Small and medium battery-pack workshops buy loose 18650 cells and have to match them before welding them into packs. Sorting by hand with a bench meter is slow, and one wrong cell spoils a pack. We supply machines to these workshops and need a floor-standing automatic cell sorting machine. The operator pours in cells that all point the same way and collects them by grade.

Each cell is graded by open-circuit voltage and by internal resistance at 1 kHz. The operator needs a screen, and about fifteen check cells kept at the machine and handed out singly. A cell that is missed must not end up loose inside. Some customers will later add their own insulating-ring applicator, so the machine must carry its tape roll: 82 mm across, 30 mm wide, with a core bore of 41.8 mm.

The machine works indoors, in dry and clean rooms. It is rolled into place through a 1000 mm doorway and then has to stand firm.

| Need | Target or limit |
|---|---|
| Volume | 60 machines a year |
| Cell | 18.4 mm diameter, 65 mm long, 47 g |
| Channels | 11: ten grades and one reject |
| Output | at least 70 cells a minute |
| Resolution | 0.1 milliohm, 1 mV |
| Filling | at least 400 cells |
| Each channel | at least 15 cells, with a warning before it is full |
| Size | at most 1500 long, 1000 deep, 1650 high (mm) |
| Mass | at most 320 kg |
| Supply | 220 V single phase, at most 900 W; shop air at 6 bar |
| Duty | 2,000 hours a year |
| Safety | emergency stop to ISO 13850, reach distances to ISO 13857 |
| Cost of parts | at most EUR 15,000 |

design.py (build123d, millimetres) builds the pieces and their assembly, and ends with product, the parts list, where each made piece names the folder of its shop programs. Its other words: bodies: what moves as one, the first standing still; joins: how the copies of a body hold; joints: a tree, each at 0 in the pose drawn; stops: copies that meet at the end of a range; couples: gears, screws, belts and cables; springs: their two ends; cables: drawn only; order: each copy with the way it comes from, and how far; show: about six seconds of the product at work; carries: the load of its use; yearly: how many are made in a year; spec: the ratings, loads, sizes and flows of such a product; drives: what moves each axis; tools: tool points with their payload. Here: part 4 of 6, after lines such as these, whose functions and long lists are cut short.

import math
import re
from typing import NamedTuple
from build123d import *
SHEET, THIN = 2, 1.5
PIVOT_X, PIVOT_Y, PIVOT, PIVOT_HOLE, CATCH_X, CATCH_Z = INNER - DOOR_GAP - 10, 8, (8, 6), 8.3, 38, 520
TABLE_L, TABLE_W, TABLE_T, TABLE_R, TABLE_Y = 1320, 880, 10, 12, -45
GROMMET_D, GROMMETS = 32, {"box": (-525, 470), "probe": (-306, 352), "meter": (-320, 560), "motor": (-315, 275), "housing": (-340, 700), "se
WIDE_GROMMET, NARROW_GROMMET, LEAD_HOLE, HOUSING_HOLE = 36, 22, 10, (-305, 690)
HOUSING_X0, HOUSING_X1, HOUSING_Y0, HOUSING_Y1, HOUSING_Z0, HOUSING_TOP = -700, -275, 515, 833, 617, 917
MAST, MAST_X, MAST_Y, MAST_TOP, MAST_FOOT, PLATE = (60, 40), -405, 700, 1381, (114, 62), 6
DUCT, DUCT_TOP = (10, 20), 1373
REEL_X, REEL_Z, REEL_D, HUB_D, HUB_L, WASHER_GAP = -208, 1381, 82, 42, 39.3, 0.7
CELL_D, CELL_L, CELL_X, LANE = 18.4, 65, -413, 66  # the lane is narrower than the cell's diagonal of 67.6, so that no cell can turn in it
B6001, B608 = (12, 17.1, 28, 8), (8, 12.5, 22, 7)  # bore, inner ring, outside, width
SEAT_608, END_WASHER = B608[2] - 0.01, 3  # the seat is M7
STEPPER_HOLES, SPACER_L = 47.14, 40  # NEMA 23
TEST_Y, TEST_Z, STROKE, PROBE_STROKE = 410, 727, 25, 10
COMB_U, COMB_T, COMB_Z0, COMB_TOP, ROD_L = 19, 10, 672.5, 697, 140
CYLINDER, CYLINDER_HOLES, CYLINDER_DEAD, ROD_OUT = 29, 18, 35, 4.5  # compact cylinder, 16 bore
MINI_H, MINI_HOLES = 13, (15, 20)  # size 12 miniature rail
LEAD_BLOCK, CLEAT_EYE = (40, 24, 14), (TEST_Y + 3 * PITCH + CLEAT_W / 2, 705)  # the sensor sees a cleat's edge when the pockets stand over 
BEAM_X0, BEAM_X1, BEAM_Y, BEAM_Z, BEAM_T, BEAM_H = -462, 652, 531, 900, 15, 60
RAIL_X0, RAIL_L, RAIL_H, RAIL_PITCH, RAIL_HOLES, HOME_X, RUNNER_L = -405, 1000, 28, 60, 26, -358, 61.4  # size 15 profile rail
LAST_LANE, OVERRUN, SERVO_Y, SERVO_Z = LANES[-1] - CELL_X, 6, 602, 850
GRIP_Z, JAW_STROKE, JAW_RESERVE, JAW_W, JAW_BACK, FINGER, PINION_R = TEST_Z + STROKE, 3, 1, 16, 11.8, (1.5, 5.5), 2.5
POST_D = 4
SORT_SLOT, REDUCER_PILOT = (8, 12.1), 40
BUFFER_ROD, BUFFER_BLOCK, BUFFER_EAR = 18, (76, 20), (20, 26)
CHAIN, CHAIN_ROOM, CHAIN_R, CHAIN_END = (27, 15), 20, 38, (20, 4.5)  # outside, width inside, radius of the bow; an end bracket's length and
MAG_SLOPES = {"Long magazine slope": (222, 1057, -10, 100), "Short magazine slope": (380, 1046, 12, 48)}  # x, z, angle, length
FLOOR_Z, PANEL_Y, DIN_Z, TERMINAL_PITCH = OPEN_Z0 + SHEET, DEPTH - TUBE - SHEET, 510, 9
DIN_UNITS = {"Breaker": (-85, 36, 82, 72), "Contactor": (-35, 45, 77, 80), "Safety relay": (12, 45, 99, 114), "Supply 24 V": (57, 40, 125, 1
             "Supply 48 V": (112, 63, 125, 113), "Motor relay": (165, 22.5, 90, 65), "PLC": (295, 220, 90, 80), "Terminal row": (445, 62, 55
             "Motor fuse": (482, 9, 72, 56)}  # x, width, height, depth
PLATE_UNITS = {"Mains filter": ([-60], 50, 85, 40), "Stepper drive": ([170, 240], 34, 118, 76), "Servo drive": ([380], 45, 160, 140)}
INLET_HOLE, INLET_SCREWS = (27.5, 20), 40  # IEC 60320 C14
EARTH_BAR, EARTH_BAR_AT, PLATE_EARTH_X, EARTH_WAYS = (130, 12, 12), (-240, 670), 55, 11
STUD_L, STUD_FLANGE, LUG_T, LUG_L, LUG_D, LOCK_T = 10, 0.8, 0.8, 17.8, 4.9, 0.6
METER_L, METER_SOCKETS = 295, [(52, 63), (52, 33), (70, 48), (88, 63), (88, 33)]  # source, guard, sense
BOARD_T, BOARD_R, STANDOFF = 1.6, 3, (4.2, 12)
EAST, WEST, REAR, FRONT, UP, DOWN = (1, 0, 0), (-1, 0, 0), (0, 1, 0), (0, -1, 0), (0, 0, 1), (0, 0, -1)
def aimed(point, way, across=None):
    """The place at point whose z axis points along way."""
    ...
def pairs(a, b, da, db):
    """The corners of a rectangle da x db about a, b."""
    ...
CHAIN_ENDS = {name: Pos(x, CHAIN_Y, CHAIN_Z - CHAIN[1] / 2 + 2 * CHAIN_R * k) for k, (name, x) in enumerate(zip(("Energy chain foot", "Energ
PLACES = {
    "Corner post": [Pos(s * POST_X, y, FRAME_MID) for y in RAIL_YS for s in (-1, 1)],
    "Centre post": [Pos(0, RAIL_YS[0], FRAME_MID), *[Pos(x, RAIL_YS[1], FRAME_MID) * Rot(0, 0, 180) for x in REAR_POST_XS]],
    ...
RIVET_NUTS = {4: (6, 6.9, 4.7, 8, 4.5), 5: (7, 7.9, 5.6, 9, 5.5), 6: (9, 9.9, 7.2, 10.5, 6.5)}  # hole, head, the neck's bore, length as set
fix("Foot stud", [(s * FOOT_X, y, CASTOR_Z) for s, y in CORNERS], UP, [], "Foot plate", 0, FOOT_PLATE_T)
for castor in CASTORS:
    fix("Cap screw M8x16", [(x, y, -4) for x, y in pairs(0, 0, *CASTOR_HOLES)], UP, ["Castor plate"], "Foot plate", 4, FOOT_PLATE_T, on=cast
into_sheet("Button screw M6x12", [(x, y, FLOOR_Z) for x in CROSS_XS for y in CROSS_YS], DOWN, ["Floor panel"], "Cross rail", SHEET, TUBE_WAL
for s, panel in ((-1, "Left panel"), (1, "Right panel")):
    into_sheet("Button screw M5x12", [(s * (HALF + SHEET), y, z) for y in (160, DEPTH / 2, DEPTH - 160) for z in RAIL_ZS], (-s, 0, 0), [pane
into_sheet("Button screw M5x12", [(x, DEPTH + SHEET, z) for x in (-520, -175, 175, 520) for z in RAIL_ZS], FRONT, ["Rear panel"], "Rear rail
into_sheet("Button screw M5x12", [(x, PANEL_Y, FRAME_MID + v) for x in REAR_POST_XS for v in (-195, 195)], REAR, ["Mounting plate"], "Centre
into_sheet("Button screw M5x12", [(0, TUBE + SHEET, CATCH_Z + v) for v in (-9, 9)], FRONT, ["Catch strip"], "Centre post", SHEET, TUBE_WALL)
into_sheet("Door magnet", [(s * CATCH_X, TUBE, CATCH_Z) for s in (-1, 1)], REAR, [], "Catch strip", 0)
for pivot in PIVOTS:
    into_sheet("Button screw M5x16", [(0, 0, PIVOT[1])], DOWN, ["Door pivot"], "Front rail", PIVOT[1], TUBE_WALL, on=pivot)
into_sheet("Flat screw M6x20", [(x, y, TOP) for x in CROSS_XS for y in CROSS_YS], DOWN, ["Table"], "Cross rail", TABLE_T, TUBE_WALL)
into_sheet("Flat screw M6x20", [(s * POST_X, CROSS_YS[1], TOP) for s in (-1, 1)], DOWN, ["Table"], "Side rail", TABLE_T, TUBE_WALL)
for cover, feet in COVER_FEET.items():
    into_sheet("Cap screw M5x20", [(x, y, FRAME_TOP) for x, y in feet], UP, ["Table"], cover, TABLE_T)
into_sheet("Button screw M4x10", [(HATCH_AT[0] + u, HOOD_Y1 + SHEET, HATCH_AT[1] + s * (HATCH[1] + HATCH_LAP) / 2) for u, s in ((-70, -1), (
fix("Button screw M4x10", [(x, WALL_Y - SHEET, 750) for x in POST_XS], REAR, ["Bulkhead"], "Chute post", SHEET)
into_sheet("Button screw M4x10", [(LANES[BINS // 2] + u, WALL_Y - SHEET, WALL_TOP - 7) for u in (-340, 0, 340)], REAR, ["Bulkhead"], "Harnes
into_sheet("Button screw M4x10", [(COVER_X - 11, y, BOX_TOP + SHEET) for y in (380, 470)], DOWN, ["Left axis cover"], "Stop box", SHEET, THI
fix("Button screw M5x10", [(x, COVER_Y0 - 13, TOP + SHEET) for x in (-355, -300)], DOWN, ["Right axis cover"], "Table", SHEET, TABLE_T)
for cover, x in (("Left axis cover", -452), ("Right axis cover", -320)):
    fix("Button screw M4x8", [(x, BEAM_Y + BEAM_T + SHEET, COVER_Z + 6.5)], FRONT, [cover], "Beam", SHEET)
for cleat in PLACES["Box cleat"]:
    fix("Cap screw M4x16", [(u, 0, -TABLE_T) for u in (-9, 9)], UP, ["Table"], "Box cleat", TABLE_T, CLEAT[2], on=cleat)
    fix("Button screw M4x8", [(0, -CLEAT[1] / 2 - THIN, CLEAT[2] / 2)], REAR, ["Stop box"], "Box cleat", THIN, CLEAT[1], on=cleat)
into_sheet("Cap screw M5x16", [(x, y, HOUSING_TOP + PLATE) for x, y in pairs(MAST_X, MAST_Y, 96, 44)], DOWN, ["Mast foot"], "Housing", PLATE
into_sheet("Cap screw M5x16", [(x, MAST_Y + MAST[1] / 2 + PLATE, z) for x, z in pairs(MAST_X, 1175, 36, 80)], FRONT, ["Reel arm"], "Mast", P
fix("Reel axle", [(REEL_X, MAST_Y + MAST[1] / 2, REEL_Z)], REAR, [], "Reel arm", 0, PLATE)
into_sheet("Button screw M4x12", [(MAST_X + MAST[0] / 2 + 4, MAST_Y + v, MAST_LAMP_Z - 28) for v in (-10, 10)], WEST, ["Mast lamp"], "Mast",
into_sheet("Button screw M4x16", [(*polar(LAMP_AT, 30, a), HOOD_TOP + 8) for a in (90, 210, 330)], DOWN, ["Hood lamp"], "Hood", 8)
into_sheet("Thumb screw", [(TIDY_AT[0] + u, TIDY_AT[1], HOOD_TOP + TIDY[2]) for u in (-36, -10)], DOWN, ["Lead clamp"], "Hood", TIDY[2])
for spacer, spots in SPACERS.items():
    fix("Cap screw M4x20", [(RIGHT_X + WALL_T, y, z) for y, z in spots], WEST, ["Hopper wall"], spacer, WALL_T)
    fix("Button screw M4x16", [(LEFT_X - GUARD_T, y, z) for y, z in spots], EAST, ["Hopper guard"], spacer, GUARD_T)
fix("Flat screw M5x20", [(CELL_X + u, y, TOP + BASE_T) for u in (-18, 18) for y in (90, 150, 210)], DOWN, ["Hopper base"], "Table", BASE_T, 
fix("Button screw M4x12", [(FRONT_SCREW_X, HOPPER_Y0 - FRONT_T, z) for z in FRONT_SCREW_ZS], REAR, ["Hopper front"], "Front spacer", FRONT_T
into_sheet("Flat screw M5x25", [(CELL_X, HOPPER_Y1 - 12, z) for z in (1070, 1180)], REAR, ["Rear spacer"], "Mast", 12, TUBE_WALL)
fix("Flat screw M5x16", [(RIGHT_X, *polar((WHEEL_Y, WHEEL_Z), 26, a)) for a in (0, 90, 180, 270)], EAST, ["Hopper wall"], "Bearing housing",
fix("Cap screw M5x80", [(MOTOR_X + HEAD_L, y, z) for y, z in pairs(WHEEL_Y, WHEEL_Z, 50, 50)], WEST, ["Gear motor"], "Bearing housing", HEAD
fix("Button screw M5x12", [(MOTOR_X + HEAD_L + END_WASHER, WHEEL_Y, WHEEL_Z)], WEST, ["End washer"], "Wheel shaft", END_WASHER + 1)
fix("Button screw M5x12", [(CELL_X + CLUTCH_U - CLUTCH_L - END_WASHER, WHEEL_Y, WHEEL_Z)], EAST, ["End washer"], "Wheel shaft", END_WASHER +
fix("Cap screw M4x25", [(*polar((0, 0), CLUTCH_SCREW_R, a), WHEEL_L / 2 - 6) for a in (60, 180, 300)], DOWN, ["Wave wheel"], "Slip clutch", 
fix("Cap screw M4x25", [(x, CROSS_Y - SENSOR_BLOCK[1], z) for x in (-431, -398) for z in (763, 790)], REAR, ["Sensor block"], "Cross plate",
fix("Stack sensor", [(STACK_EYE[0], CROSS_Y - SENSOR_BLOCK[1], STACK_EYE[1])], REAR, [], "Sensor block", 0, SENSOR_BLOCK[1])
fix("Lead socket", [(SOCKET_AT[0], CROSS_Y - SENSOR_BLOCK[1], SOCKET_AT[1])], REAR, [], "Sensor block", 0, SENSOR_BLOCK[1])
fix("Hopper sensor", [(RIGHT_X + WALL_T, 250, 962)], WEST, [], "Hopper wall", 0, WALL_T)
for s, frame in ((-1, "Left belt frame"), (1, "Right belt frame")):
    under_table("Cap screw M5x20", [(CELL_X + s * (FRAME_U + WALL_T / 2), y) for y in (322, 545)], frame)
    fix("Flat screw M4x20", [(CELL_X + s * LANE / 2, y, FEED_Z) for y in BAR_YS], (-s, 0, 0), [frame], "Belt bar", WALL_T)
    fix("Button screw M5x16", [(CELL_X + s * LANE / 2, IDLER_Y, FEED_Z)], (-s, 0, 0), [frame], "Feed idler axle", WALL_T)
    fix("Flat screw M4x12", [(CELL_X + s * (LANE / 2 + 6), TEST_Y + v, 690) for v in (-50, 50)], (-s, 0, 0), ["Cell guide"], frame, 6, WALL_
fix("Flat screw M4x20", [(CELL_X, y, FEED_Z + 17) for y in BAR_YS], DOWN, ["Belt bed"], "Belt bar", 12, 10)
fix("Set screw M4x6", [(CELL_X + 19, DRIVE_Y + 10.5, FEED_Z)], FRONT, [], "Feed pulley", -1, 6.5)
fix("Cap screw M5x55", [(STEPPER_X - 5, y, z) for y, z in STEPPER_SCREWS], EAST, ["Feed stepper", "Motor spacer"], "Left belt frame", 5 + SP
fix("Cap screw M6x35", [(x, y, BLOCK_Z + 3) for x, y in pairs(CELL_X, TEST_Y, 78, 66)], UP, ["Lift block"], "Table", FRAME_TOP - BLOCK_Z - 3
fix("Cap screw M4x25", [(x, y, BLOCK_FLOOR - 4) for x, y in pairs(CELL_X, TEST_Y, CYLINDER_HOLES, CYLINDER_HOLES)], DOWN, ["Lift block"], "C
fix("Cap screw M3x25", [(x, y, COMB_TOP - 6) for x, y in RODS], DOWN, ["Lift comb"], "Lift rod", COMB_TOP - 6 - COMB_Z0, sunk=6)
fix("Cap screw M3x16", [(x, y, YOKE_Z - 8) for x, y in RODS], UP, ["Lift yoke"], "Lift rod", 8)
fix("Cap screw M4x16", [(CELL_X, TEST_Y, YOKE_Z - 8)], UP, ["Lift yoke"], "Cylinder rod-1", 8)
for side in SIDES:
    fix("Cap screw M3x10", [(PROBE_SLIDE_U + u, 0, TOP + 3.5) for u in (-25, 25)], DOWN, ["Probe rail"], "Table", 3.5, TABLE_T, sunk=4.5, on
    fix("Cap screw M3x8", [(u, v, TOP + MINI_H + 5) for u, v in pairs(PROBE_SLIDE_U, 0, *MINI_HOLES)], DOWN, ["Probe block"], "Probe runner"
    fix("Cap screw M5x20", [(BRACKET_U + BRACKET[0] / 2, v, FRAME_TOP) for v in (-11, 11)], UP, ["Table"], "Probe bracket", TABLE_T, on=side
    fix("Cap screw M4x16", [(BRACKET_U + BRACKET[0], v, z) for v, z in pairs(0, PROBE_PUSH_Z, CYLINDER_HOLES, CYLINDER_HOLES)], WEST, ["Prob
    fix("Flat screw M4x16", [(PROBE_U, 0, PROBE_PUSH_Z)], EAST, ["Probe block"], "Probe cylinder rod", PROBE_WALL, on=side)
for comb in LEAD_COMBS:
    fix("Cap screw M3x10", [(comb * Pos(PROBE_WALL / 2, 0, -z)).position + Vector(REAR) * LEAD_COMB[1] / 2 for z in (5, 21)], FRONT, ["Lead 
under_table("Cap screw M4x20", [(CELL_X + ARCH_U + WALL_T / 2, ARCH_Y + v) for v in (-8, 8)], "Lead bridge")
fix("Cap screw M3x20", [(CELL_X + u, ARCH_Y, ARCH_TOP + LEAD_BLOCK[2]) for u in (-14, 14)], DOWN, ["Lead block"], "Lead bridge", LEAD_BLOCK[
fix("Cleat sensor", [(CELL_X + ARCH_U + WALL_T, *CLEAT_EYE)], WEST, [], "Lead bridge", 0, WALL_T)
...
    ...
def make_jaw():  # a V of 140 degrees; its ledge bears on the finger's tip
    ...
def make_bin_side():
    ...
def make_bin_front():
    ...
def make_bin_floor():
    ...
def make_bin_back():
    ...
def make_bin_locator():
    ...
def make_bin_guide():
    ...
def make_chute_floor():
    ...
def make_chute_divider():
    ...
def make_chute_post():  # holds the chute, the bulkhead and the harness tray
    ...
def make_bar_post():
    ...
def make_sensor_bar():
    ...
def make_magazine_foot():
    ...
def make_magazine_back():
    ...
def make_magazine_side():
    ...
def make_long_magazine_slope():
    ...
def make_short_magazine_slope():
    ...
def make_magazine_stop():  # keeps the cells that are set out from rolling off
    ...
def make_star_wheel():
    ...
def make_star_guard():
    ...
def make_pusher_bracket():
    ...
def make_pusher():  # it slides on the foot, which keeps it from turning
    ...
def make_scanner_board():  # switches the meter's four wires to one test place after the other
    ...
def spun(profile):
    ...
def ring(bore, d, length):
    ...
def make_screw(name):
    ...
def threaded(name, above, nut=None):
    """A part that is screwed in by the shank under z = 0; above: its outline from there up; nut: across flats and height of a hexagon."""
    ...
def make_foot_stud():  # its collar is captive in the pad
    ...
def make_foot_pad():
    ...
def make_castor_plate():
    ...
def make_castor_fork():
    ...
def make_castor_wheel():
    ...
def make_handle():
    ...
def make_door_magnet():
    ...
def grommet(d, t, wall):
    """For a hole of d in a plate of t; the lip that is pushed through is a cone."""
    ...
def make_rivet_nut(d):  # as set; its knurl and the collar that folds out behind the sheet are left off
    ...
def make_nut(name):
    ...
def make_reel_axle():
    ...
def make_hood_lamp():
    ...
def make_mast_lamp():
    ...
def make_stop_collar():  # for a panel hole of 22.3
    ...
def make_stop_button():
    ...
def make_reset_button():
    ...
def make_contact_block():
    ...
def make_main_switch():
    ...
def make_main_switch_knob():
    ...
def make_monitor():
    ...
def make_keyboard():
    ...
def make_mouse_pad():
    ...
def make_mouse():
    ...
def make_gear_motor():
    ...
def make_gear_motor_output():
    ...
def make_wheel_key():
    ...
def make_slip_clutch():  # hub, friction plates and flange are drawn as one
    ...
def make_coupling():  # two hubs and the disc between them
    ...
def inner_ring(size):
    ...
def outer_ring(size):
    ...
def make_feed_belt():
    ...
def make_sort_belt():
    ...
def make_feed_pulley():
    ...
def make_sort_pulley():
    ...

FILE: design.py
def stepper(name, side, length, pilot, shaft, corner_room, socket):
    with BuildPart() as motor:
        with BuildSketch() as outline:
            Rectangle(side, side)
            chamfer(outline.vertices(), 3)
        extrude(amount=-length)
        if corner_room:
            for x, y in pairs(0, 0, side - corner_room, side - corner_room):
                block(x - corner_room / 2, x + corner_room / 2, y - corner_room / 2, y + corner_room / 2, -length, -5, CUT)
        rod(pilot, (0, 0, 0), UP, 1.6)
        block(-8, 8, -side / 2 - 5, 0, -length + 2, -length + socket)
        rod(shaft + 0.1, (0, 0, 2), DOWN, length - 4, CUT)
        screw_holes(name, bought=True)
    return motor.part


def motor_shaft(d, inside, outside):
    with BuildPart() as shaft:
        rod(d, (0, 0, -inside), UP, inside + outside)
        block(d / 2 - 0.5, d, -d, d, outside - 15, outside, CUT)
    return shaft.part


def make_feed_stepper():
    return stepper("Feed stepper", 56.4, 76, 38.1, 8, 10, 32)


def make_star_stepper():
    return stepper("Star stepper", 42.3, 66, 22, 5, 0, 32)


def air_cylinder(name, stroke):
    length = CYLINDER_DEAD + stroke
    with BuildPart() as body:
        with BuildSketch():
            RectangleRounded(CYLINDER, CYLINDER, 3)
            with Locations((CYLINDER / 2, 0), (-CYLINDER / 2, 0)):  # grooves for the reed switches
                Rectangle(5, 4, mode=CUT)
        extrude(amount=length)
        rod(8.1, (0, 0, length), DOWN, length - 12, CUT)
        screw_holes(name, bought=True)
    return body.part


def piston_rod(name, stroke):
    with BuildPart() as piston:
        rod(8, (0, 0, 12), UP, CYLINDER_DEAD + stroke + ROD_OUT - 12)
        screw_holes(name, bought=True)
    return piston.part


def rail_section(w, h, waist, play=0.0):
    half = [(w / 2 + play, -play), (w / 2 + play, 0.45 * h - play), (waist / 2 + play, 0.55 * h - play), (waist / 2 + play, 0.7 * h - play), (w / 2 + play, 0.8 * h - play), (w / 2 + play, h + play)]
    return half + [(-y, z) for y, z in half[::-1]]


def profile_rail(name, size, x0, length):
    with BuildPart() as rail:
        with BuildSketch(Plane.YZ.offset(x0)):
            Polygon(*rail_section(*size), align=None)
        extrude(amount=length)
        screw_holes(name, bought=True)
    return rail.part


def runner(name, size, length, width, gap, height):
    with BuildPart() as body:
        with BuildSketch(Plane.YZ):
            span(-width / 2, width / 2, gap, height - 0.5)
        extrude(amount=length / 2, both=True)
        block(-0.32 * length, 0.32 * length, -width / 2, width / 2, gap, height)
        with BuildSketch(Plane.YZ):
            Polygon(*rail_section(*size, play=0.05), align=None)
        extrude(amount=length, both=True, mode=CUT)
        screw_holes(name, bought=True)
    return body.part


RAIL_15, RAIL_12 = (15, 15, 11), (12, 8, 10)  # width, height, waist


def make_probe():  # sprung sense pin inside a sprung crown that carries the current; both are drawn as a cell presses them, and stand 2 further out without one
    return spun([(0, -24), (2, -24), (2, -18), (4, -18), (4, 0), (6, 0), (6, 2), (3, 2), (3, 9.5), (2, 9.5), (2, 8), (0.75, 8), (0.75, 9), (0, 9.5)])


def make_lead_block():  # here the leads from both ends of a cell are paired: source with source, sense with sense
    with BuildPart() as junction:
        with BuildSketch():
            RectangleRounded(*LEAD_BLOCK[:2], 1)
        extrude(amount=LEAD_BLOCK[2])
        screw_holes("Lead block", bought=True)
    return junction.part


def make_buffer():
    end = -BUFFER_EAR[0]
    with BuildPart() as buffer:
        add(threaded("Buffer", [(6, 28), (5, 28), (5, 32)], (14, 4)))
        add(turned([(0, end), (1.75, end), (1.75, end - 10), (5, end - 10), (5, end - BUFFER_ROD), (0, end - BUFFER_ROD)]))  # rod and cap
    return buffer.part


def make_spring_post():
    return threaded("Spring post", [(POST_D / 2, 11.7), (3, 11.7), (3, 12.7)], (7, 1.2))


def chain_bracket(name):  # the links between the two brackets bend, and so are drawn with the cables
    with BuildPart() as bracket:
        block(-CHAIN_END[0], 0, -CHAIN[0] / 2, CHAIN[0] / 2, 0, CHAIN[1])
        block(-CHAIN_END[0], 0, -CHAIN_ROOM / 2, CHAIN_ROOM / 2, CHAIN_END[1], CHAIN[1], CUT)
        screw_holes(name, bought=True)
    return bracket.part


def make_edge_clip():
    with BuildPart() as clip:
        block(-8.5, 8.5, -1, SHEET + 6, -4, 3)
        block(-8.5, 8.5, 0, SHEET, 0, 3, CUT)
        rod(4, (-8.5, SHEET + 3, 0), EAST, 17, CUT)
    return clip.part


def make_mast_duct():  # base and snap-on lid are drawn as one
    with BuildPart() as duct:
        with BuildSketch():
            RectangleRounded(*DUCT, 1.5)
            Rectangle(DUCT[0] - 2, DUCT[1] - 2, mode=CUT)
        extrude(amount=DUCT_TOP - HOUSING_TOP - PLATE)
    return duct.part


def make_tape_roll():  # the tape, wound on its core
    return spun([(HUB_D / 2 - 0.1, 0), (REEL_D / 2, 0), (REEL_D / 2, 27), (32, 27), (32, 30), (29, 30), (29, 28.5), (HUB_D / 2 + 3, 28.5), (HUB_D / 2 + 3, 30), (HUB_D / 2 - 0.1, 30)])


def make_slot_nut():
    with BuildPart() as nut:
        with BuildSketch():
            Polygon((-3.9, 1), (3.9, 1), (3.9, 4), (7, 4), (7, 7), (4.5, 10), (-4.5, 10), (-7, 7), (-7, 4), (-3.9, 4), align=None)
        extrude(amount=8, both=True)
        screw_holes("Slot nut", bought=True)
    return nut.part


def make_reducer():
    y, z = SERVO_Y - BEAM_Y - BEAM_T, SERVO_Z - BEAM_Z
    with BuildPart() as case:
        rod(REDUCER_PILOT - 0.02, (0, 0, 0), FRONT, 3)
        rod(60, (0, 0, 0), REAR, y - 30)
        with BuildSketch(Plane.XY.offset(z)):
            with Locations((0, y)):
                RectangleRounded(60, 60, 4)
        extrude(amount=30 - z)
        rod(17.1, (0, -3, 0), REAR, y + 15, CUT)
        rod(25, (0, y, z), UP, -z, CUT)
        rod(25, (0, y - 14.1, 0), REAR, 20, CUT)
        rod(50, (0, y, z), UP, 4, CUT)
        screw_holes("Reducer", bought=True)
    return case.part


def make_reducer_output():
    with BuildPart() as shaft:
        rod(17, (0, -5, 0), REAR, SERVO_Y - BEAM_Y - BEAM_T - 7)
        add(aimed((0, SERVO_Y - BEAM_Y - BEAM_T, 0), FRONT) * turned([(0, 6.2), (6, 6.2), (12, 12.2), (12, 14), (0, 14)]))  # bevel wheel
        rod(14, (0, -5, 0), FRONT, 30)
        block(0, 9, -32, -8, -2.5, 2.5)  # key
        screw_holes("Reducer output", bought=True)
    return shaft.part


def make_reducer_input():
    return spun([(7, 6), (12.4, 6), (12.4, 37.4), (6, 43.8), (0, 43.8), (0, 31), (7, 31)])


def make_servo():
    with BuildPart() as servo:
        with BuildSketch():
            RectangleRounded(60, 60, 4)
        extrude(amount=-120)
        for x, y in pairs(0, 0, 50, 50):
            block(x - 5.5, x + 5.5, y - 5.5, y + 5.5, -120, -7, CUT)
        rod(49.98, (0, 0, 0), UP, 3)
        for z in (-40, -104):  # plugs for motor and encoder
            block(-42, -30, -10, 10, z - 9, z + 9)
        rod(14.1, (0, 0, 3), DOWN, 93, CUT)
        screw_holes("Servo", bought=True)
    return servo.part


def make_carriage_valves():
    with BuildPart() as valves:
        block(-27, 27, -31, 31, 0, 6)
        with Locations((0, 0, 6)):
            with GridLocations(1, 9.6, 1, 5):
                Box(54, 9, 19, align=LOW)
        screw_holes("Carriage valves", bought=True)
    return valves.part


def make_gripper():
    with BuildPart() as gripper:
        block(-8, 8, -11.5, 11.5, 30, 69)
        block(-7, 7, -14.5, 14.5, 23.5, 30)
        for s in (-1, 1):  # the fingers' guide
            block(-4.05, 4.05, s * (FINGER[0] - JAW_RESERVE), s * (FINGER[1] + JAW_STROKE + 0.05), 23.5, 26, CUT)
            block(-5.55, 5.55, s * (FINGER[0] - JAW_RESERVE), s * (FINGER[1] + JAW_STROKE + 0.05), 25.95, 29.05, CUT)
        block(-5.55, 5.55, -8.6, 8.6, 29, 32.1, CUT)
        rod(2.05, (0, 0, 32), UP, 3, CUT)
        rod(7, (8, 0, 60), EAST, 8)  # hose fitting
        screw_holes("Gripper", bought=True)
    return gripper.part


def make_finger():
    with BuildPart() as finger:
        with BuildSketch(Plane.YZ):
            Polygon((FINGER[0], 12), (FINGER[1] - 1.5, 12), (FINGER[1], 13.5), (FINGER[1], 26), (FINGER[0], 26), align=None)
        extrude(amount=4, both=True)
        block(-5.5, 5.5, *FINGER, 26, 29)
        block(PINION_R + 0.1, 5.5, *FINGER, 29, 32)  # rack
        block(PINION_R + 0.1, 5.5, -4, FINGER[0], 29.8, 32)
        screw_holes("Finger", bought=True)
    return finger.part


def make_gripper_pinion():
    return spun([(0, 29.2), (PINION_R, 29.2), (PINION_R, 32), (1, 32), (1, 35), (0, 35)])


def make_cell():
    r = CELL_D / 2
    return spun([(0, 0), (r - 0.4, 0), (r, 0.5), (r, CELL_L - 1.7), (r - 0.4, CELL_L - 1.2), (3.3, CELL_L - 1.2), (3.3, CELL_L), (0, CELL_L)])


def proximity_switch(name):
    return threaded(name, [(4, 26), (2.5, 26), (2.5, 32)], (13, 4))


def make_bin_sensor():
    return threaded("Bin sensor", [(6, 5), (10, 5), (10, 13), (7, 17), (3, 17), (3, 21)], (17, 4))


def make_sensor_plug():
    with BuildPart() as plug:
        block(-16, 16, -13, 10, 0, 4)
        block(-16, 16, -4, 10, 4, 15)
        screw_holes("Sensor plug", bought=True)
    return plug.part


def make_mains_inlet():
    with BuildPart() as inlet:
        with BuildSketch():
            RectangleRounded(INLET_SCREWS + 10, 23, 5)
        extrude(amount=3)
        with BuildSketch():
            RectangleRounded(INLET_HOLE[0] - 0.5, INLET_HOLE[1] - 0.5, 2.5)
        extrude(amount=-18)
        block(-12, 12, -8, 8, -14, 3, CUT)
        for x, y in ((-7, -2), (0, 2), (7, -2)):  # pins and tabs
            block(x - 1, x + 1, y - 2, y + 2, -26, -1)
        screw_holes("Mains inlet", bought=True)
    return inlet.part


def make_inlet_boot():  # covers the inlet's tabs, which are live even with the main switch off
    w, h = INLET_HOLE[0] - 0.5, INLET_HOLE[1] - 0.5
    with BuildPart() as boot:
        with BuildSketch(Plane.XY.offset(-6)):
            RectangleRounded(w + 4, h + 4, 4.5)
        extrude(amount=-31)
        with BuildSketch(Plane.XY.offset(-6)):
            RectangleRounded(w - 1, h - 1, 2)  # stretched by 5% over the inlet's body
        extrude(amount=-28.5, mode=CUT)
        for d, x, y in ((7.2, -7, -2), (3.2, 0, 2)):  # mains lead and earth wire
            rod(d, (x, y, -37), UP, 2.5, CUT)
    return boot.part


def make_earth_bar():
    with BuildPart() as earth:
        Box(*EARTH_BAR, align=LOW)
        with Locations((0, 0, EARTH_BAR[2])):
            with GridLocations(TERMINAL_PITCH, 1, EARTH_WAYS, 1):
                Cylinder(2.2, 6, mode=CUT)
        screw_holes("Earth bar", bought=True)
    return earth.part


def make_weld_stud():  # masked while its sheet is coated
    return spun([(0, 0), (3.25, 0), (3.25, STUD_FLANGE), (2.5, STUD_FLANGE), (2.5, STUD_L), (0, STUD_L)])


def make_earth_lug():
    with BuildPart() as lug:
        with BuildSketch():
            Circle(4.75)
            span(0, 10, -1.7, 1.7)
            Circle(2.65, mode=CUT)
        extrude(amount=LUG_T)
        rod(LUG_D, (LUG_L, 0, LUG_D / 2), WEST, 10.5)
    return lug.part


def make_din_rail():  # EN 60715, 35 x 7.5
    with BuildPart() as rail:
        with BuildSketch(Plane.YZ):
            half = [(0, 13.5), (-6.5, 13.5), (-6.5, 17.5), (-7.5, 17.5), (-7.5, 12.5), (-1, 12.5)]
            Polygon(*half, *[(y, -z) for y, z in half[::-1]], align=None)
        extrude(amount=300, both=True)
        screw_holes("DIN rail", bought=True)
    return rail.part


def terminal_count(w):
    return min(int(w // TERMINAL_PITCH), 20)


def terminals(w, y, z):
    """A row of screw terminals in a face that looks to the front."""
    with Locations(Plane.XZ.offset(-y).location * Pos(0, z, 0)):
        with GridLocations(TERMINAL_PITCH, 1, terminal_count(w), 1):
            Cylinder(2.2, 6, mode=CUT)


def make_din_unit(name):
    _, w, h, d = DIN_UNITS[name]
    with BuildPart() as unit:
        with BuildSketch(Plane.YZ):
            half = [(-7.5, 17.6), (-6.4, 17.6), (-6.4, 17), (-2, 17.8), (-2, h / 2), (18 - d, h / 2), (18 - d, h / 2 - 14), (-d, h / 2 - 14)]
            Polygon(*half, *[(y, -z) for y, z in half[::-1]], align=None)
        extrude(amount=w / 2, both=True)
        for s in (-1, 1):
            terminals(w, 18 - d, s * (h / 2 - 7))
        if name == "Breaker":
            block(-15, 15, -d - 9, -d, 0, 8)
        if name == "PLC":  # serial socket
            block(-15, 15, -d - 3, -d, -6, 6)
    return unit.part


def make_plate_unit(name):
    _, w, h, d = PLATE_UNITS[name]
    with BuildPart() as unit:
        block(-w / 2, w / 2, -2, 0, -h / 2 - 12, h / 2 + 12)
        block(-w / 2, w / 2, -d, 0, -h / 2, h / 2)
        if "drive" in name:
            with Locations((w / 2, 0, 0)):  # heat sink
                with Locations([(0, -y, 0) for y in range(10, d - 10, 10)]):
                    Box(20, 6, h, mode=CUT)
            for z in (-h / 4, h / 4):  # plugs
                block(-w / 2 + 3, -w / 2 + 15, -d - 12, -d, z - h / 6, z + h / 6)
        screw_holes(name, bought=True)
    return unit.part


def make_computer():
    with BuildPart() as computer:
        block(-146, 146, -90, 90, 0, 2)
        block(-130, 130, -100, 100, 0, 70)
        with Locations((0, 0, 70)):
            with GridLocations(16, 1, 15, 1):
                Box(9, 200, 24, mode=CUT)
        for x in (-100, -60, -20, 10, 60, 100):  # sockets for mains, monitor, keyboard, mouse, meter and PLC
            block(x - 12, x + 12, 100, 103, 23, 37)
        screw_holes("Computer", bought=True)
    return computer.part


def make_meter():
    with BuildPart() as meter:
        with BuildSketch(Plane.XZ):
            span(-107.5, 107.5, 8, 88, 6)
        extrude(amount=METER_L / 2, both=True)
        block(-95, 30, -METER_L / 2, 1.5 - METER_L / 2, 45, 78, CUT)  # display
        with Locations((-32, -METER_L / 2, 26)):
            with GridLocations(22, 1, 6, 1):
                Box(16, 4, 10)
        for x, z in METER_SOCKETS:
            rod(11, (x, -METER_L / 2, z), FRONT, 5)
        for x in (20, 70):  # serial and mains sockets
            block(x - 15, x + 15, METER_L / 2, METER_L / 2 + 3, 38, 58)
        for x, y in pairs(0, 0, 170, 240):
            rod(20, (x, y, 0), UP, 8)
    return meter.part


def make_valve_manifold():
    with BuildPart() as manifold:
        block(-62, 62, -28, 28, 0, 20)
        with Locations((0, 0, 20)):
            with GridLocations(19, 1, 5, 1):
                Box(18, 92, 28, align=LOW)
        screw_holes("Valve manifold", bought=True)
    return manifold.part


def make_fan():
    with BuildPart() as fan:
        with BuildSketch():
            RectangleRounded(120, 120, 6)
            Circle(57, mode=CUT)
            Circle(22)
        extrude(amount=25)
        with PolarLocations(39, 4, start_angle=45):  # struts
            Box(40, 4, 3, align=LOW)
        with Locations((0, 0, 14)):
            with PolarLocations(37, 7):
                Box(36, 26, 1.2, rotation=(35, 0, 0))
        screw_holes("Fan", bought=True)
    return fan.part


def make_air_regulator():
    with BuildPart() as regulator:
        block(-20, 20, -44, 0, -20, 20)
        rod(34, (0, -23, -20), DOWN, 75)  # filter bowl
        rod(28, (0, -23, 20), UP, 42)  # knob
        rod(38, (0, -44, 0), FRONT, 18)  # gauge
        block(-38, -20, -34, -12, -11, 11)  # pressure switch
        rod(14, (0, 0, -4), REAR, 22)  # inlet for a hose of 8
        rod(8, (0, 22, -4), FRONT, 16, CUT)
        screw_holes("Air regulator", bought=True)
    return regulator.part


def make_lift_rod():
    with BuildPart() as guide:
        rod(8, (0, 0, 0), UP, ROD_L)
        screw_holes("Lift rod", bought=True)
    return guide.part

# ---------------------------------------------------------------- assembly

def copies(name, piece):
    return [place * piece for place in PLACES[name]]


if __name__ == "__main__":
    assembly = Compound(children=[
        *copies("Corner post", make_corner_post()),  # Corner post
        *copies("Centre post", make_centre_post()),  # Centre post
        *copies("Front rail", make_front_rail()),  # Front rail
        *copies("Rear rail", make_rear_rail()),  # Rear rail
        *copies("Side rail", make_side_rail()),  # Side rail
        *copies("Cross rail", make_cross_rail()),  # Cross rail
        *copies("Foot plate", make_foot_plate()),  # Foot plate
        *copies("Foot pad", make_foot_pad()),  # Foot pad
        *copies("Castor plate", make_castor_plate()),  # Castor plate
        *copies("Castor fork", make_castor_fork()),  # Castor fork
        *copies("Castor wheel", make_castor_wheel()),  # Castor wheel
        *copies("Floor panel", make_floor_panel()),  # Floor panel
        *copies("Left panel", make_left_panel()),  # Left panel
        *copies("Right panel", make_right_panel()),  # Right panel
        *copies("Rear panel", make_rear_panel()),  # Rear panel
        *copies("Mounting plate", make_mounting_plate()),  # Mounting plate
        *copies("Door", make_door()),  # Door
        *copies("Handle", make_handle()),  # Handle
        *copies("Door washer", ring(8.4, 16, 1.6)),  # Door washer
        *copies("Door pivot", ring(5.3, *PIVOT)),  # Door pivot
        *copies("Weld stud", make_weld_stud()),  # Weld stud
        *copies("Lock washer", ring(5.3, 10, LOCK_T)),  # Lock washer
        *copies("Earth lug", make_earth_lug()),  # Earth lug
        *copies("Earth nut", make_nut("Earth nut")),  # Earth nut
        *copies("Catch strip", make_catch_strip()),  # Catch strip
        *copies("Table", make_table()),  # Table
        *copies("Grommet", grommet(GROMMET_D, TABLE_T, 3)),  # Grommet
        *copies("Wide grommet", grommet(WIDE_GROMMET, SHEET, 2)),  # Wide grommet
        *copies("Narrow grommet", grommet(NARROW_GROMMET, SHEET, 2)),  # Narrow grommet
        *copies("Lead grommet", grommet(LEAD_HOLE, THIN, 2)),  # Lead grommet
        *copies("Hood", make_hood()),  # Hood
        *copies("Hood side", make_hood_side()),  # Hood side
        *copies("Hood cheek", make_hood_cheek()),  # Hood cheek
        *copies("Pillar wall", make_pillar_wall()),  # Pillar wall
        *copies("Hood hatch", make_hood_hatch()),  # Hood hatch
        *copies("Edge clip", make_edge_clip()),  # Edge clip
        *copies("Harness tray", make_harness_tray()),  # Harness tray
        *copies("Bulkhead", make_bulkhead()),  # Bulkhead
        *copies("Left axis cover", make_left_axis_cover()),  # Left axis cover
        *copies("Right axis cover", make_right_axis_cover()),  # Right axis cover
        *copies("Housing", make_housing()),  # Housing
        *copies("Housing left side", make_housing_left_side()),  # Housing left side
        *copies("Housing right side", make_housing_right_side()),  # Housing right side
        *copies("Housing panel", make_housing_panel()),  # Housing panel
        *copies("Housing lip", make_housing_lip()),  # Housing lip
        *copies("Housing lid", make_housing_lid()),  # Housing lid
        *copies("Mast", make_mast()),  # Mast
        *copies("Mast foot", make_mast_foot()),  # Mast foot
        *copies("Mast cap", make_mast_cap()),  # Mast cap
        *copies("Mast duct", make_mast_duct()),  # Mast duct
        *copies("Reel arm", make_reel_arm()),  # Reel arm
        *copies("Reel washer", ring(10.5, 20, 0.5)),  # Reel washer
        *copies("Reel hub", make_reel_hub()),  # Reel hub
        *copies("Tape roll", make_tape_roll()),  # Tape roll
        *copies("Reel nut", make_nut("Reel nut")),  # Reel nut
        *copies("Mast lamp", make_mast_lamp()),  # Mast lamp
        *copies("Hood lamp", make_hood_lamp()),  # Hood lamp
        *copies("Stop box", make_stop_box()),  # Stop box
        *copies("Box cleat", make_box_cleat()),  # Box cleat
        *copies("Stop button", make_stop_button()),  # Stop button
        *copies("Stop collar", make_stop_collar()),  # Stop collar
        *copies("Monitor", make_monitor()),  # Monitor
        *copies("Keyboard", make_keyboard()),  # Keyboard
        *copies("Mouse pad", make_mouse_pad()),  # Mouse pad
        *copies("Mouse", make_mouse()),  # Mouse
        *copies("Lead clamp", make_lead_clamp()),  # Lead clamp
        *copies("Hopper base", make_hopper_base()),  # Hopper base
        *copies("Hopper wall", make_hopper_wall()),  # Hopper wall
        *copies("Hopper guard", make_hopper_guard()),  # Hopper guard
        *copies("Hopper front", make_hopper_front()),  # Hopper front
        *copies("Front spacer", make_front_spacer()),  # Front spacer
        *copies("Rear spacer", make_rear_spacer()),  # Rear spacer
        *copies("Hopper floor", make_hopper_floor()),  # Hopper floor
        *copies("Cross plate", make_cross_plate()),  # Cross plate
        *copies("Stack plate", make_stack_plate()),  # Stack plate
        *copies("Sensor block", make_sensor_block()),  # Sensor block
        *copies("Wheel guard", make_wheel_guard()),  # Wheel guard
        *copies("Throat", make_throat()),  # Throat
        *copies("Ramp", make_ramp()),  # Ramp
        *copies("Wave wheel", make_wave_wheel()),  # Wave wheel
        *copies("Wheel shaft", make_wheel_shaft()),  # Wheel shaft
        *copies("Slip clutch", make_slip_clutch()),  # Slip clutch
        *copies("Bearing housing", make_bearing_housing()),  # Bearing housing
        *copies("Gear motor", make_gear_motor()),  # Gear motor
        *copies("Gear motor output", make_gear_motor_output()),  # Gear motor output
        *copies("Wheel key", make_wheel_key()),  # Wheel key
        *copies("Wheel bearing inner", inner_ring(B6001)),  # Wheel bearing inner
        *copies("Wheel bearing outer", outer_ring(B6001)),  # Wheel bearing outer
        *copies("End washer", ring(5.3, 20, END_WASHER)),  # End washer
        *copies("Small bearing inner", inner_ring(B608)),  # Small bearing inner
        *copies("Small bearing outer", outer_ring(B608)),  # Small bearing outer
        *copies("Left belt frame", make_left_belt_frame()),  # Left belt frame
        *copies("Right belt frame", make_right_belt_frame()),  # Right belt frame
        *copies("Belt bar", make_belt_bar()),  # Belt bar
        *copies("Belt bed", make_belt_bed()),  # Belt bed
        *copies("Cell guide", make_cell_guide()),  # Cell guide
        *copies("Feed belt", make_feed_belt()),  # Feed belt
        *copies("Feed idler", make_feed_idler()),  # Feed idler
        *copies("Feed idler axle", make_feed_idler_axle()),  # Feed idler axle
        *copies("Feed shaft", make_feed_shaft()),  # Feed shaft
        *copies("Feed pulley", make_feed_pulley()),  # Feed pulley
        *copies("Coupling", make_coupling()),  # Coupling
        *copies("Motor spacer", ring(5.3, 10, SPACER_L)),  # Motor spacer
        *copies("Feed stepper", make_feed_stepper()),  # Feed stepper
        *copies("Feed stepper shaft", motor_shaft(8, 70, 21)),  # Feed stepper shaft
        *copies("Catch tray", make_catch_tray()),  # Catch tray
        *copies("Lift block", make_lift_block()),  # Lift block
        *copies("Lift bush", ring(8.04, 12, 20)),  # Lift bush
        *copies("Lift rod", make_lift_rod()),  # Lift rod
        *copies("Lift yoke", make_lift_yoke()),  # Lift yoke
        *copies("Lift comb", make_lift_comb()),  # Lift comb
        *copies("Cylinder", air_cylinder("Cylinder", STROKE)),  # Cylinder
        *copies("Cylinder rod", piston_rod("Cylinder rod", STROKE)),  # Cylinder rod
        *copies("Probe cylinder", air_cylinder("Probe cylinder", PROBE_STROKE)),  # Probe cylinder
        *copies("Probe cylinder rod", piston_rod("Probe cylinder rod", PROBE_STROKE)),  # Probe cylinder rod
        *copies("Probe rail", profile_rail("Probe rail", RAIL_12, -31, 62)),  # Probe rail
        *copies("Probe runner", runner("Probe runner", RAIL_12, 34.7, 27, 3, MINI_H)),  # Probe runner
        *copies("Probe block", make_probe_block()),  # Probe block
        *copies("Probe bracket", make_probe_bracket()),  # Probe bracket
        *copies("Probe", make_probe()),  # Probe
        *copies("Probe nut", make_nut("Probe nut")),  # Probe nut
        *copies("Lead comb", make_lead_comb()),  # Lead comb
        *copies("Lead bridge", make_lead_bridge()),  # Lead bridge
        *copies("Lead block", make_lead_block()),  # Lead block
        *copies("Tray post", make_tray_post()),  # Tray post
        *copies("Upright", make_upright()),  # Upright
        *copies("Slot nut", make_slot_nut()),  # Slot nut
        *copies("Beam", make_beam()),  # Beam
        *copies("Buffer block", make_buffer_block()),  # Buffer block
        *copies("Sort rail", profile_rail("Sort rail", RAIL_15, 0, RAIL_L)),  # Sort rail
        *copies("Sort runner", runner("Sort runner", RAIL_15, RUNNER_L, 34, 4.3, RAIL_H)),  # Sort runner
        *copies("Sort belt", make_sort_belt()),  # Sort belt
        *copies("Sort idler", make_sort_idler()),  # Sort idler
        *copies("Sort idler axle", make_sort_idler_axle()),  # Sort idler axle
        *copies("Axle washer", ring(5.3, 12, 2)),  # Axle washer
        *copies("Sort pulley", make_sort_pulley()),  # Sort pulley
        *copies("Reducer", make_reducer()),  # Reducer
        *copies("Reducer output", make_reducer_output()),  # Reducer output
        *copies("Reducer input", make_reducer_input()),  # Reducer input
        *copies("Servo", make_servo()),  # Servo
        *copies("Servo shaft", motor_shaft(14, 90, 30)),  # Servo shaft
        *copies("Pulley guard", make_pulley_guard()),  # Pulley guard
        *copies("Carriage plate", make_carriage_plate()),  # Carriage plate
        *copies("Clamp block", make_clamp_block()),  # Clamp block
        *copies("Clamp comb", make_clamp_comb()),  # Clamp comb
        *copies("Carriage arm", make_carriage_arm()),  # Carriage arm
        *copies("Carriage top", make_carriage_top()),  # Carriage top
        *copies("Carriage valves", make_carriage_valves()),  # Carriage valves
        *copies("Harness arm", make_harness_arm()),  # Harness arm
        *copies("Energy chain foot", chain_bracket("Energy chain foot")),  # Energy chain foot
        *copies("Energy chain head", chain_bracket("Energy chain head")),  # Energy chain head
        *copies("Head rail", profile_rail("Head rail", RAIL_12, -56, 112)),  # Head rail
        *copies("Head runner", runner("Head runner", RAIL_12, 34.7, 27, 3, MINI_H)),  # Head runner
        *copies("Head plate", make_head_plate()),  # Head plate
        *copies("Head lug", make_head_lug()),  # Head lug
        *copies("Head spring", make_head_spring()),  # Head spring
        *copies("Gripper", make_gripper()),  # Gripper
        *copies("Gripper pinion", make_gripper_pinion()),  # Gripper pinion
        *copies("Finger", make_finger()),  # Finger
        *copies("Jaw", make_jaw()),  # Jaw
        *copies("Cell", make_cell()),  # Cell
        *copies("Bin side", make_bin_side()),  # Bin side
        *copies("Bin front", make_bin_front()),  # Bin front
        *copies("Bin floor", make_bin_floor()),  # Bin floor
        *copies("Bin back", make_bin_back()),  # Bin back
        *copies("Bin locator", make_bin_locator()),  # Bin locator
        *copies("Bin guide", make_bin_guide()),  # Bin guide
        *copies("Chute floor", make_chute_floor()),  # Chute floor
        *copies("Chute divider", make_chute_divider()),  # Chute divider
        *copies("Chute post", make_chute_post()),  # Chute post
        *copies("Bar post", make_bar_post()),  # Bar post
        *copies("Sensor bar", make_sensor_bar()),  # Sensor bar
        *copies("Sensor plug", make_sensor_plug()),  # Sensor plug
        *copies("Magazine foot", make_magazine_foot()),  # Magazine foot
        *copies("Magazine back", make_magazine_back()),  # Magazine back
        *copies("Magazine side", make_magazine_side()),  # Magazine side
        *copies("Long magazine slope", make_long_magazine_slope()),  # Long magazine slope
        *copies("Short magazine slope", make_short_magazine_slope()),  # Short magazine slope
        *copies("Magazine stop", make_magazine_stop()),  # Magazine stop
        *copies("Star guard", make_star_guard()),  # Star guard
        *copies("Star wheel", make_star_wheel()),  # Star wheel
        *copies("Star stepper", make_star_stepper()),  # Star stepper
        *copies("Star stepper shaft", motor_shaft(5, 60, 24)),  # Star stepper shaft
        *copies("Pusher bracket", make_pusher_bracket()),  # Pusher bracket
        *copies("Pusher", make_pusher()),  # Pusher
        *copies("DIN rail", make_din_rail()),  # DIN rail
        *copies("Breaker", make_din_unit("Breaker")),  # Breaker
        *copies("Contactor", make_din_unit("Contactor")),  # Contactor
        *copies("Safety relay", make_din_unit("Safety relay")),  # Safety relay
        *copies("Supply 24 V", make_din_unit("Supply 24 V")),  # Supply 24 V
        *copies("Supply 48 V", make_din_unit("Supply 48 V")),  # Supply 48 V
        *copies("Motor relay", make_din_unit("Motor relay")),  # Motor relay
        *copies("PLC", make_din_unit("PLC")),  # PLC
        *copies("Terminal row", make_din_unit("Terminal row")),  # Terminal row
        *copies("Motor fuse", make_din_unit("Motor fuse")),  # Motor fuse
        *copies("Mains filter", make_plate_unit("Mains filter")),  # Mains filter
        *copies("Stepper drive", make_plate_unit("Stepper drive")),  # Stepper drive
        *copies("Servo drive", make_plate_unit("Servo drive")),  # Servo drive
        *copies("Computer", make_computer()),  # Computer
        *copies("Meter", make_meter()),  # Meter
        *copies("Valve manifold", make_valve_manifold()),  # Valve manifold
        *copies("Scanner board", make_scanner_board()),  # Scanner board
        *copies("Standoff", ring(3, *STANDOFF)),  # Standoff
        *copies("Earth bar", make_earth_bar()),  # Earth bar
        *copies("Fan", make_fan()),  # Fan
        *copies("Air regulator", make_air_regulator()),  # Air regulator
        *copies("Main switch", make_main_switch()),  # Main switch
        *copies("Main switch knob", make_main_switch_knob()),  # Main switch knob
        *copies("Reset button", make_reset_button()),  # Reset button
        *copies("Contact block", make_contact_block()),  # Contact block
        *copies("Mains inlet", make_mains_inlet()),  # Mains inlet
        *copies("Inlet boot", make_inlet_boot()),  # Inlet boot
        *copies("Foot stud", make_foot_stud()),  # Foot stud
        *copies("Cap screw M8x16", make_screw("Cap screw M8x16")),  # Cap screw M8x16
        *copies("Rivet nut M6", make_rivet_nut(6)),  # Rivet nut M6
        *copies("Button screw M6x12", make_screw("Button screw M6x12")),  # Button screw M6x12
        *copies("Rivet nut M5", make_rivet_nut(5)),  # Rivet nut M5
        *copies("Button screw M5x12", make_screw("Button screw M5x12")),  # Button screw M5x12
        *copies("Door magnet", make_door_magnet()),  # Door magnet
        *copies("Button screw M5x16", make_screw("Button screw M5x16")),  # Button screw M5x16
        *copies("Flat screw M6x20", make_screw("Flat screw M6x20")),  # Flat screw M6x20
        *copies("Cap screw M5x20", make_screw("Cap screw M5x20")),  # Cap screw M5x20
        *copies("Button screw M5x10", make_screw("Button screw M5x10")),  # Button screw M5x10
        *copies("Cap screw M4x16", make_screw("Cap screw M4x16")),  # Cap screw M4x16
        *copies("Button screw M4x8", make_screw("Button screw M4x8")),  # Button screw M4x8
        *copies("Cap screw M5x16", make_screw("Cap screw M5x16")),  # Cap screw M5x16
        *copies("Reel axle", make_reel_axle()),  # Reel axle
        *copies("Rivet nut M4", make_rivet_nut(4)),  # Rivet nut M4
        *copies("Button screw M4x12", make_screw("Button screw M4x12")),  # Button screw M4x12
        *copies("Button screw M4x16", make_screw("Button screw M4x16")),  # Button screw M4x16
        *copies("Thumb screw", threaded("Thumb screw", [(5, 0), (5, 7), (10, 7), (10, 12)])),  # Thumb screw
        *copies("Cap screw M4x20", make_screw("Cap screw M4x20")),  # Cap screw M4x20
        *copies("Flat screw M5x20", make_screw("Flat screw M5x20")),  # Flat screw M5x20
        *copies("Flat screw M5x25", make_screw("Flat screw M5x25")),  # Flat screw M5x25

        *copies("Flat screw M5x16", make_screw("Flat screw M5x16")),  # Flat screw M5x16
        *copies("Cap screw M5x80", make_screw("Cap screw M5x80")),  # Cap screw M5x80
        *copies("Cap screw M4x25", make_screw("Cap screw M4x25")),  # Cap screw M4x25
        *copies("Stack sensor", proximity_switch("Stack sensor")),  # Stack sensor
        *copies("Lead socket", threaded("Lead socket", [(4.5, 3), (4.5, 12)], (11, 3))),  # Lead socket
        *copies("Hopper sensor", proximity_switch("Hopper sensor")),  # Hopper sensor
        *copies("Flat screw M4x20", make_screw("Flat screw M4x20")),  # Flat screw M4x20
        *copies("Flat screw M4x12", make_screw("Flat screw M4x12")),  # Flat screw M4x12
        *copies("Set screw M4x6", make_screw("Set screw M4x6")),  # Set screw M4x6
        *copies("Cap screw M5x55", make_screw("Cap screw M5x55")),  # Cap screw M5x55
        *copies("Cap screw M6x35", make_screw("Cap screw M6x35")),  # Cap screw M6x35
        *copies("Cap screw M6x30", make_screw("Cap screw M6x30")),  # Cap screw M6x30
        *copies("Cap screw M3x25", make_screw("Cap screw M3x25")),  # Cap screw M3x25
        *copies("Cap screw M3x16", make_screw("Cap screw M3x16")),  # Cap screw M3x16
        *copies("Cap screw M3x10", make_screw("Cap screw M3x10")),  # Cap screw M3x10
        *copies("Cap screw M3x8", make_screw("Cap screw M3x8")),  # Cap screw M3x8
        *copies("Flat screw M4x16", make_screw("Flat screw M4x16")),  # Flat screw M4x16
        *copies("Air fitting", threaded("Air fitting", [(4, 6), (4, 14), (2.8, 14), (2.8, 16)], (8, 6))),  # Air fitting
        *copies("Cleat sensor", proximity_switch("Cleat sensor")),  # Cleat sensor
        *copies("Cap screw M8x30", make_screw("Cap screw M8x30")),  # Cap screw M8x30
        *copies("Flat screw M6x25", make_screw("Flat screw M6x25")),  # Flat screw M6x25
        *copies("Buffer", make_buffer()),  # Buffer
        *copies("Beam switch", proximity_switch("Beam switch")),  # Beam switch
        *copies("Cap screw M4x8", make_screw("Cap screw M4x8")),  # Cap screw M4x8
        *copies("Cap screw M3x30", make_screw("Cap screw M3x30")),  # Cap screw M3x30
        *copies("Cap screw M4x12", make_screw("Cap screw M4x12")),  # Cap screw M4x12
        *copies("Cap screw M4x14", make_screw("Cap screw M4x14")),  # Cap screw M4x14
        *copies("Spring post", make_spring_post()),  # Spring post
        *copies("Cap screw M3x12", make_screw("Cap screw M3x12")),  # Cap screw M3x12
        *copies("Cap screw M3x20", make_screw("Cap screw M3x20")),  # Cap screw M3x20
        *copies("Flat screw M3x10", make_screw("Flat screw M3x10")),  # Flat screw M3x10
        *copies("Button screw M4x10", make_screw("Button screw M4x10")),  # Button screw M4x10
        *copies("Bin sensor", make_bin_sensor()),  # Bin sensor
        *copies("Cap screw M4x10", make_screw("Cap screw M4x10")),  # Cap screw M4x10
        *copies("Flat screw M3x12", make_screw("Flat screw M3x12")),  # Flat screw M3x12
        *copies("Set screw M4x8", make_screw("Set screw M4x8")),  # Set screw M4x8
        *copies("Flat screw M4x40", make_screw("Flat screw M4x40")),  # Flat screw M4x40
        *copies("Cap screw M4x30", make_screw("Cap screw M4x30")),  # Cap screw M4x30
        *copies("Button screw M3x6", make_screw("Button screw M3x6")),  # Button screw M3x6
        *copies("Fan nut", make_nut("Fan nut")),  # Fan nut
        *copies("Button screw M4x35", make_screw("Button screw M4x35")),  # Button screw M4x35
        *copies("Inlet nut", make_nut("Inlet nut")),  # Inlet nut
        *copies("Button screw M3x10", make_screw("Button screw M3x10")),  # Button screw M3x10
    ])

# ---------------------------------------------------------------- product

GREY, BEIGE, BLACK, AL = "#dad6d8 paint", "#c4b8ac paint", "#161618 paint", "aluminium"
STEEL, DC01, ALU, POM = "mild steel S235", "steel DC01", "aluminium 6061-T6", "acetal (POM)"
MADE = [
    (STEEL, GREY, ["Corner post", "Centre post", "Front rail", "Rear rail", "Side rail", "Cross rail", "Foot plate", "Table"]),
    (DC01, GREY, ["Floor panel", "Left panel", "Right panel", "Rear panel", "Door", "Catch strip", "Hood", "Hood side", "Hood cheek", "Harness tray", "Bulkhead",
                  "Housing", "Housing left side", "Housing right side", "Housing panel", "Housing lip", "Stop box",
                  "Pillar wall", "Hood hatch", "Housing lid", "Left axis cover", "Right axis cover"]),
    ("galvanised steel DX51D", "zinc steel", ["Mounting plate"]),
    (STEEL, BEIGE, ["Mast", "Mast foot", "Mast cap", "Reel arm"]),
    ("stainless steel 304", "stainless steel", ["Bin guide", "Bin locator", "Pulley guard", "Harness arm", "Catch tray"]),
    ("spring steel", "steel", ["Head spring"]),
    ("steel C45", "blackened steel", ["Wheel shaft", "Feed shaft", "Feed idler axle", "Sort idler axle"]),
    ("aluminium 6063-T6", AL, ["Upright"]),
    (ALU, AL, ["Box cleat", "Lead clamp", "Reel hub", "Hopper base", "Cross plate", "Stack plate", "Sensor block", "Left belt frame", "Right belt frame", "Belt bar", "Feed idler",
               "Lift block", "Lift yoke", "Probe bracket", "Beam", "Sort idler", "Carriage plate", "Clamp block", "Clamp comb", "Carriage arm", "Carriage top", "Head plate",
               "Head lug", "Bar post", "Sensor bar", "Pusher bracket", "Chute post", "Buffer block", "Lead bridge", "Tray post"]),
    (ALU, "black anodised", ["Hopper wall", "Hopper front", "Front spacer", "Rear spacer", "Bearing housing", "Magazine foot", "Magazine back", "Magazine side", "Magazine stop", *MAG_SLOPES]),
    (POM, "white plastic", ["Wheel guard", "Wave wheel", "Belt bed", "Lift comb", "Probe block", "Jaw", "Star wheel", "Star guard", "Pusher", "Lead comb"]),
    (POM, "#1c1c20 plastic", ["Throat", "Ramp", "Hopper floor", "Cell guide"]),
    ("acrylic", "clear blue tinted", ["Hopper guard"]),
    (POM, "#19191d plastic", ["Bin side", "Bin front", "Bin floor", "Bin back"]),
    ("HDPE", "#19191d plastic", ["Chute floor", "Chute divider"]),
    ("FR4", "green", ["Scanner board"]),
]
FOOT, CASTOR = "levelling foot M16 with lock nut, pad 92, 800 kg", "low heavy-duty swivel castor, plate 77 x 67 x 4, nylon wheel 63 x 28, 84 high, 200 kg"
GEAR_MOTOR = "induction gear motor 220 V 25 W with capacitor and thermal cut-out, three leads for either direction, 80 frame, right-angle hollow-shaft gearbox 90:1, 15 rpm, 4 N m"
FEED_STEPPER, STAR_STEPPER = "closed-loop stepper motor NEMA 23, 1.2 N m, 2.8 A, 1000-line encoder", "closed-loop stepper motor NEMA 17, 0.55 N m, 2 A, encoder with index"
CYLINDER_25, CYLINDER_10 = (f"compact air cylinder 16 x {stroke} with two reed switches" for stroke in (STROKE, PROBE_STROKE))
SORT_RAIL, PROBE_RAIL, HEAD_RAIL = f"profile rail and carriage 15, {RAIL_L} long, 11.4 kN", *(f"profile rail and carriage miniature 12, {n} long, 2.84 kN" for n in (62, 112))
REDUCER, SERVO = "right-angle planetary reducer 60, 3:1, 18 N m, with input clamp hub", "AC servo motor 220 V 400 W, 60 flange, 1.27 N m, 3000 rpm, 17-bit encoder"
GRIPPER = "parallel gripper air cylinder, 10 bore, 8 stroke, rack and pinion, closed by its spring, 11 N"
STOP = "emergency stop button 22, mushroom 33, twist to release"
BOUGHT = {  # name: (as sold, material, finish, grams)
    "Foot stud": (FOOT, "steel", "zinc steel", 215), "Foot pad": (FOOT, "PA6", "#2c2c30 plastic", 60),
    "Castor plate": (CASTOR, "steel", "zinc steel", 210), "Castor fork": (CASTOR, "steel", "zinc steel", 170), "Castor wheel": (CASTOR, "PA6", "#242426 plastic", 95),
    "Handle": ("recessed door pull 40 x 98, snap-in", "ABS", "satin chrome", 22),
    "Door pivot": ("steel spacer sleeve 8 x 5.3 x 6", "steel", "zinc steel", 1.3), "Door magnet": ("pot magnet 16 on an M5 pillar, 30 N", "steel", "zinc steel", 26),
    "Grommet": ("rubber grommet 32 x 26 x 10", "rubber", "black rubber", 5), "Wide grommet": ("rubber grommet 36 x 32 x 2", "rubber", "black rubber", 3),
    "Narrow grommet": ("rubber grommet 22 x 18 x 2", "rubber", "black rubber", 2), "Lead grommet": ("rubber grommet 10 x 6 x 1.5", "rubber", "black rubber", 1),
    **{f"Rivet nut M{d}": (f"knurled rivet nut M{d} with small countersunk head, grip 0.5 to 3, as set", "steel", "zinc steel", grams) for d, grams in zip(RIVET_NUTS, (1.1, 1.6, 3))},
    "Slip clutch": ("friction torque limiter 38 x 34, bore 12 with keyway, flange tapped 3 x M4, set to 2.5 N m", "steel", "blackened steel", 220),
    "Edge clip": ("push-on edge clip for a lead of 4", "PA6", "white plastic", 1),
    **{name: (f"energy chain, inside 10 x 20, radius {CHAIN_R}, 620 long, with two end brackets", "PA6", "black plastic", 4.5) for name in CHAIN_ENDS},  # a bracket's grams
    "Spring post": ("grooved spring post 4 x 13, M4 stud", "steel", "blackened steel", 2), "Mast duct": ("self-adhesive cable duct 20 x 10, 450 long", "PVC", "#d0c4b8 plastic", 35),
    "Reel axle": ("shoulder screw 10 x 40, M8", "steel", "steel", 38), "Tape roll": ("roll of insulating rings on tape, 82 x 42 x 30", "card", "#141414 plastic", 90),
    "Hood lamp": ("three-colour LED signal lamp with buzzer, 24 V 2 W, hinged foot", "PC", "#f4efec plastic", 210),
    "Mast lamp": ("three-colour LED signal lamp, 24 V 2 W, wall bracket", "PC", "#f0e6e0 plastic", 150),
    "Stop button": (STOP, "PA6", "#d8343c plastic", 10), "Stop collar": (STOP, "PA6", "#d8a81c plastic", 20),
    "Reset button": ("push button 22, flush", "PA6", "blue plastic", 15), "Contact block": ("contact block for a 22 button, two poles, 24 V 3 A, with mounting nut", "PA6", "black plastic", 30),
    "Main switch": ("load-break switch, two poles, 230 V 20 A, panel mounted", "PA6", "grey plastic", 110), "Main switch knob": ("knob for a load-break switch, 6 shaft", "PA6", "red plastic", 15),
    "Monitor": ("LCD monitor 19 inch with stand, 220 V 20 W", "ABS", "#141214 plastic", 2900), "Keyboard": ("USB keyboard", "ABS", "#161416 plastic", 480),
    "Mouse": ("USB mouse", "ABS", "#303034 plastic", 85), "Mouse pad": ("mouse pad 250 x 240", "rubber", "black rubber", 70),
    "Thumb screw": ("knurled thumb screw M5 x 45", "steel", "zinc steel", 22),
    "Gear motor": (GEAR_MOTOR, "aluminium", BLACK, 2700), "Gear motor output": (GEAR_MOTOR, "steel", "steel", 60), "Wheel key": ("parallel key DIN 6885 4 x 4 x 28", "steel", "steel", 3),
    "End washer": ("shaft end washer 5.3 x 20 x 3", "steel", "zinc steel", 7), "Axle washer": ("thick washer 5.3 x 12 x 2", "steel", "zinc steel", 1.4),
    "Feed belt": ("timing belt T5, 25 wide, 720 long, closed by a pin joint, relieved cleats 8 x 12 on every sixth tooth", "TPU", "#e8e8dc plastic", 110),
    "Feed pulley": ("timing pulley T5, 24 teeth, 25 mm belt, bore 10", "aluminium", AL, 85), "Coupling": ("Oldham coupling 20 x 25 with clamp hubs, bores 8 and 8, 8.5 deep, 1.5 N m", "aluminium", AL, 17),
    "Motor spacer": (f"aluminium spacer 10 x 5.3 x {SPACER_L}", "aluminium", AL, 6),
    "Feed stepper": (FEED_STEPPER, "steel", BLACK, 820), "Feed stepper shaft": (FEED_STEPPER, "steel", "steel", 35),
    "Star stepper": (STAR_STEPPER, "steel", BLACK, 400), "Star stepper shaft": (STAR_STEPPER, "steel", "steel", 10),
    "Lift bush": ("sintered bronze bush 8 x 12 x 20", "bronze", "bronze", 9), "Lift rod": ("hardened ground shaft 8 x 140, both ends tapped M3", "bearing steel", "ground steel", 54),
    "Cylinder": (CYLINDER_25, "aluminium", AL, 97), "Cylinder rod": (CYLINDER_25, "stainless steel", "stainless steel", 20),
    "Probe cylinder": (CYLINDER_10, "aluminium", AL, 74), "Probe cylinder rod": (CYLINDER_10, "stainless steel", "stainless steel", 14),
    "Air fitting": ("push-in fitting M5 for hose 4, with flow restrictor", "brass", "nickel", 4),
    "Probe rail": (PROBE_RAIL, "bearing steel", "ground steel", 40), "Probe runner": (PROBE_RAIL, "bearing steel", "ground steel", 34),
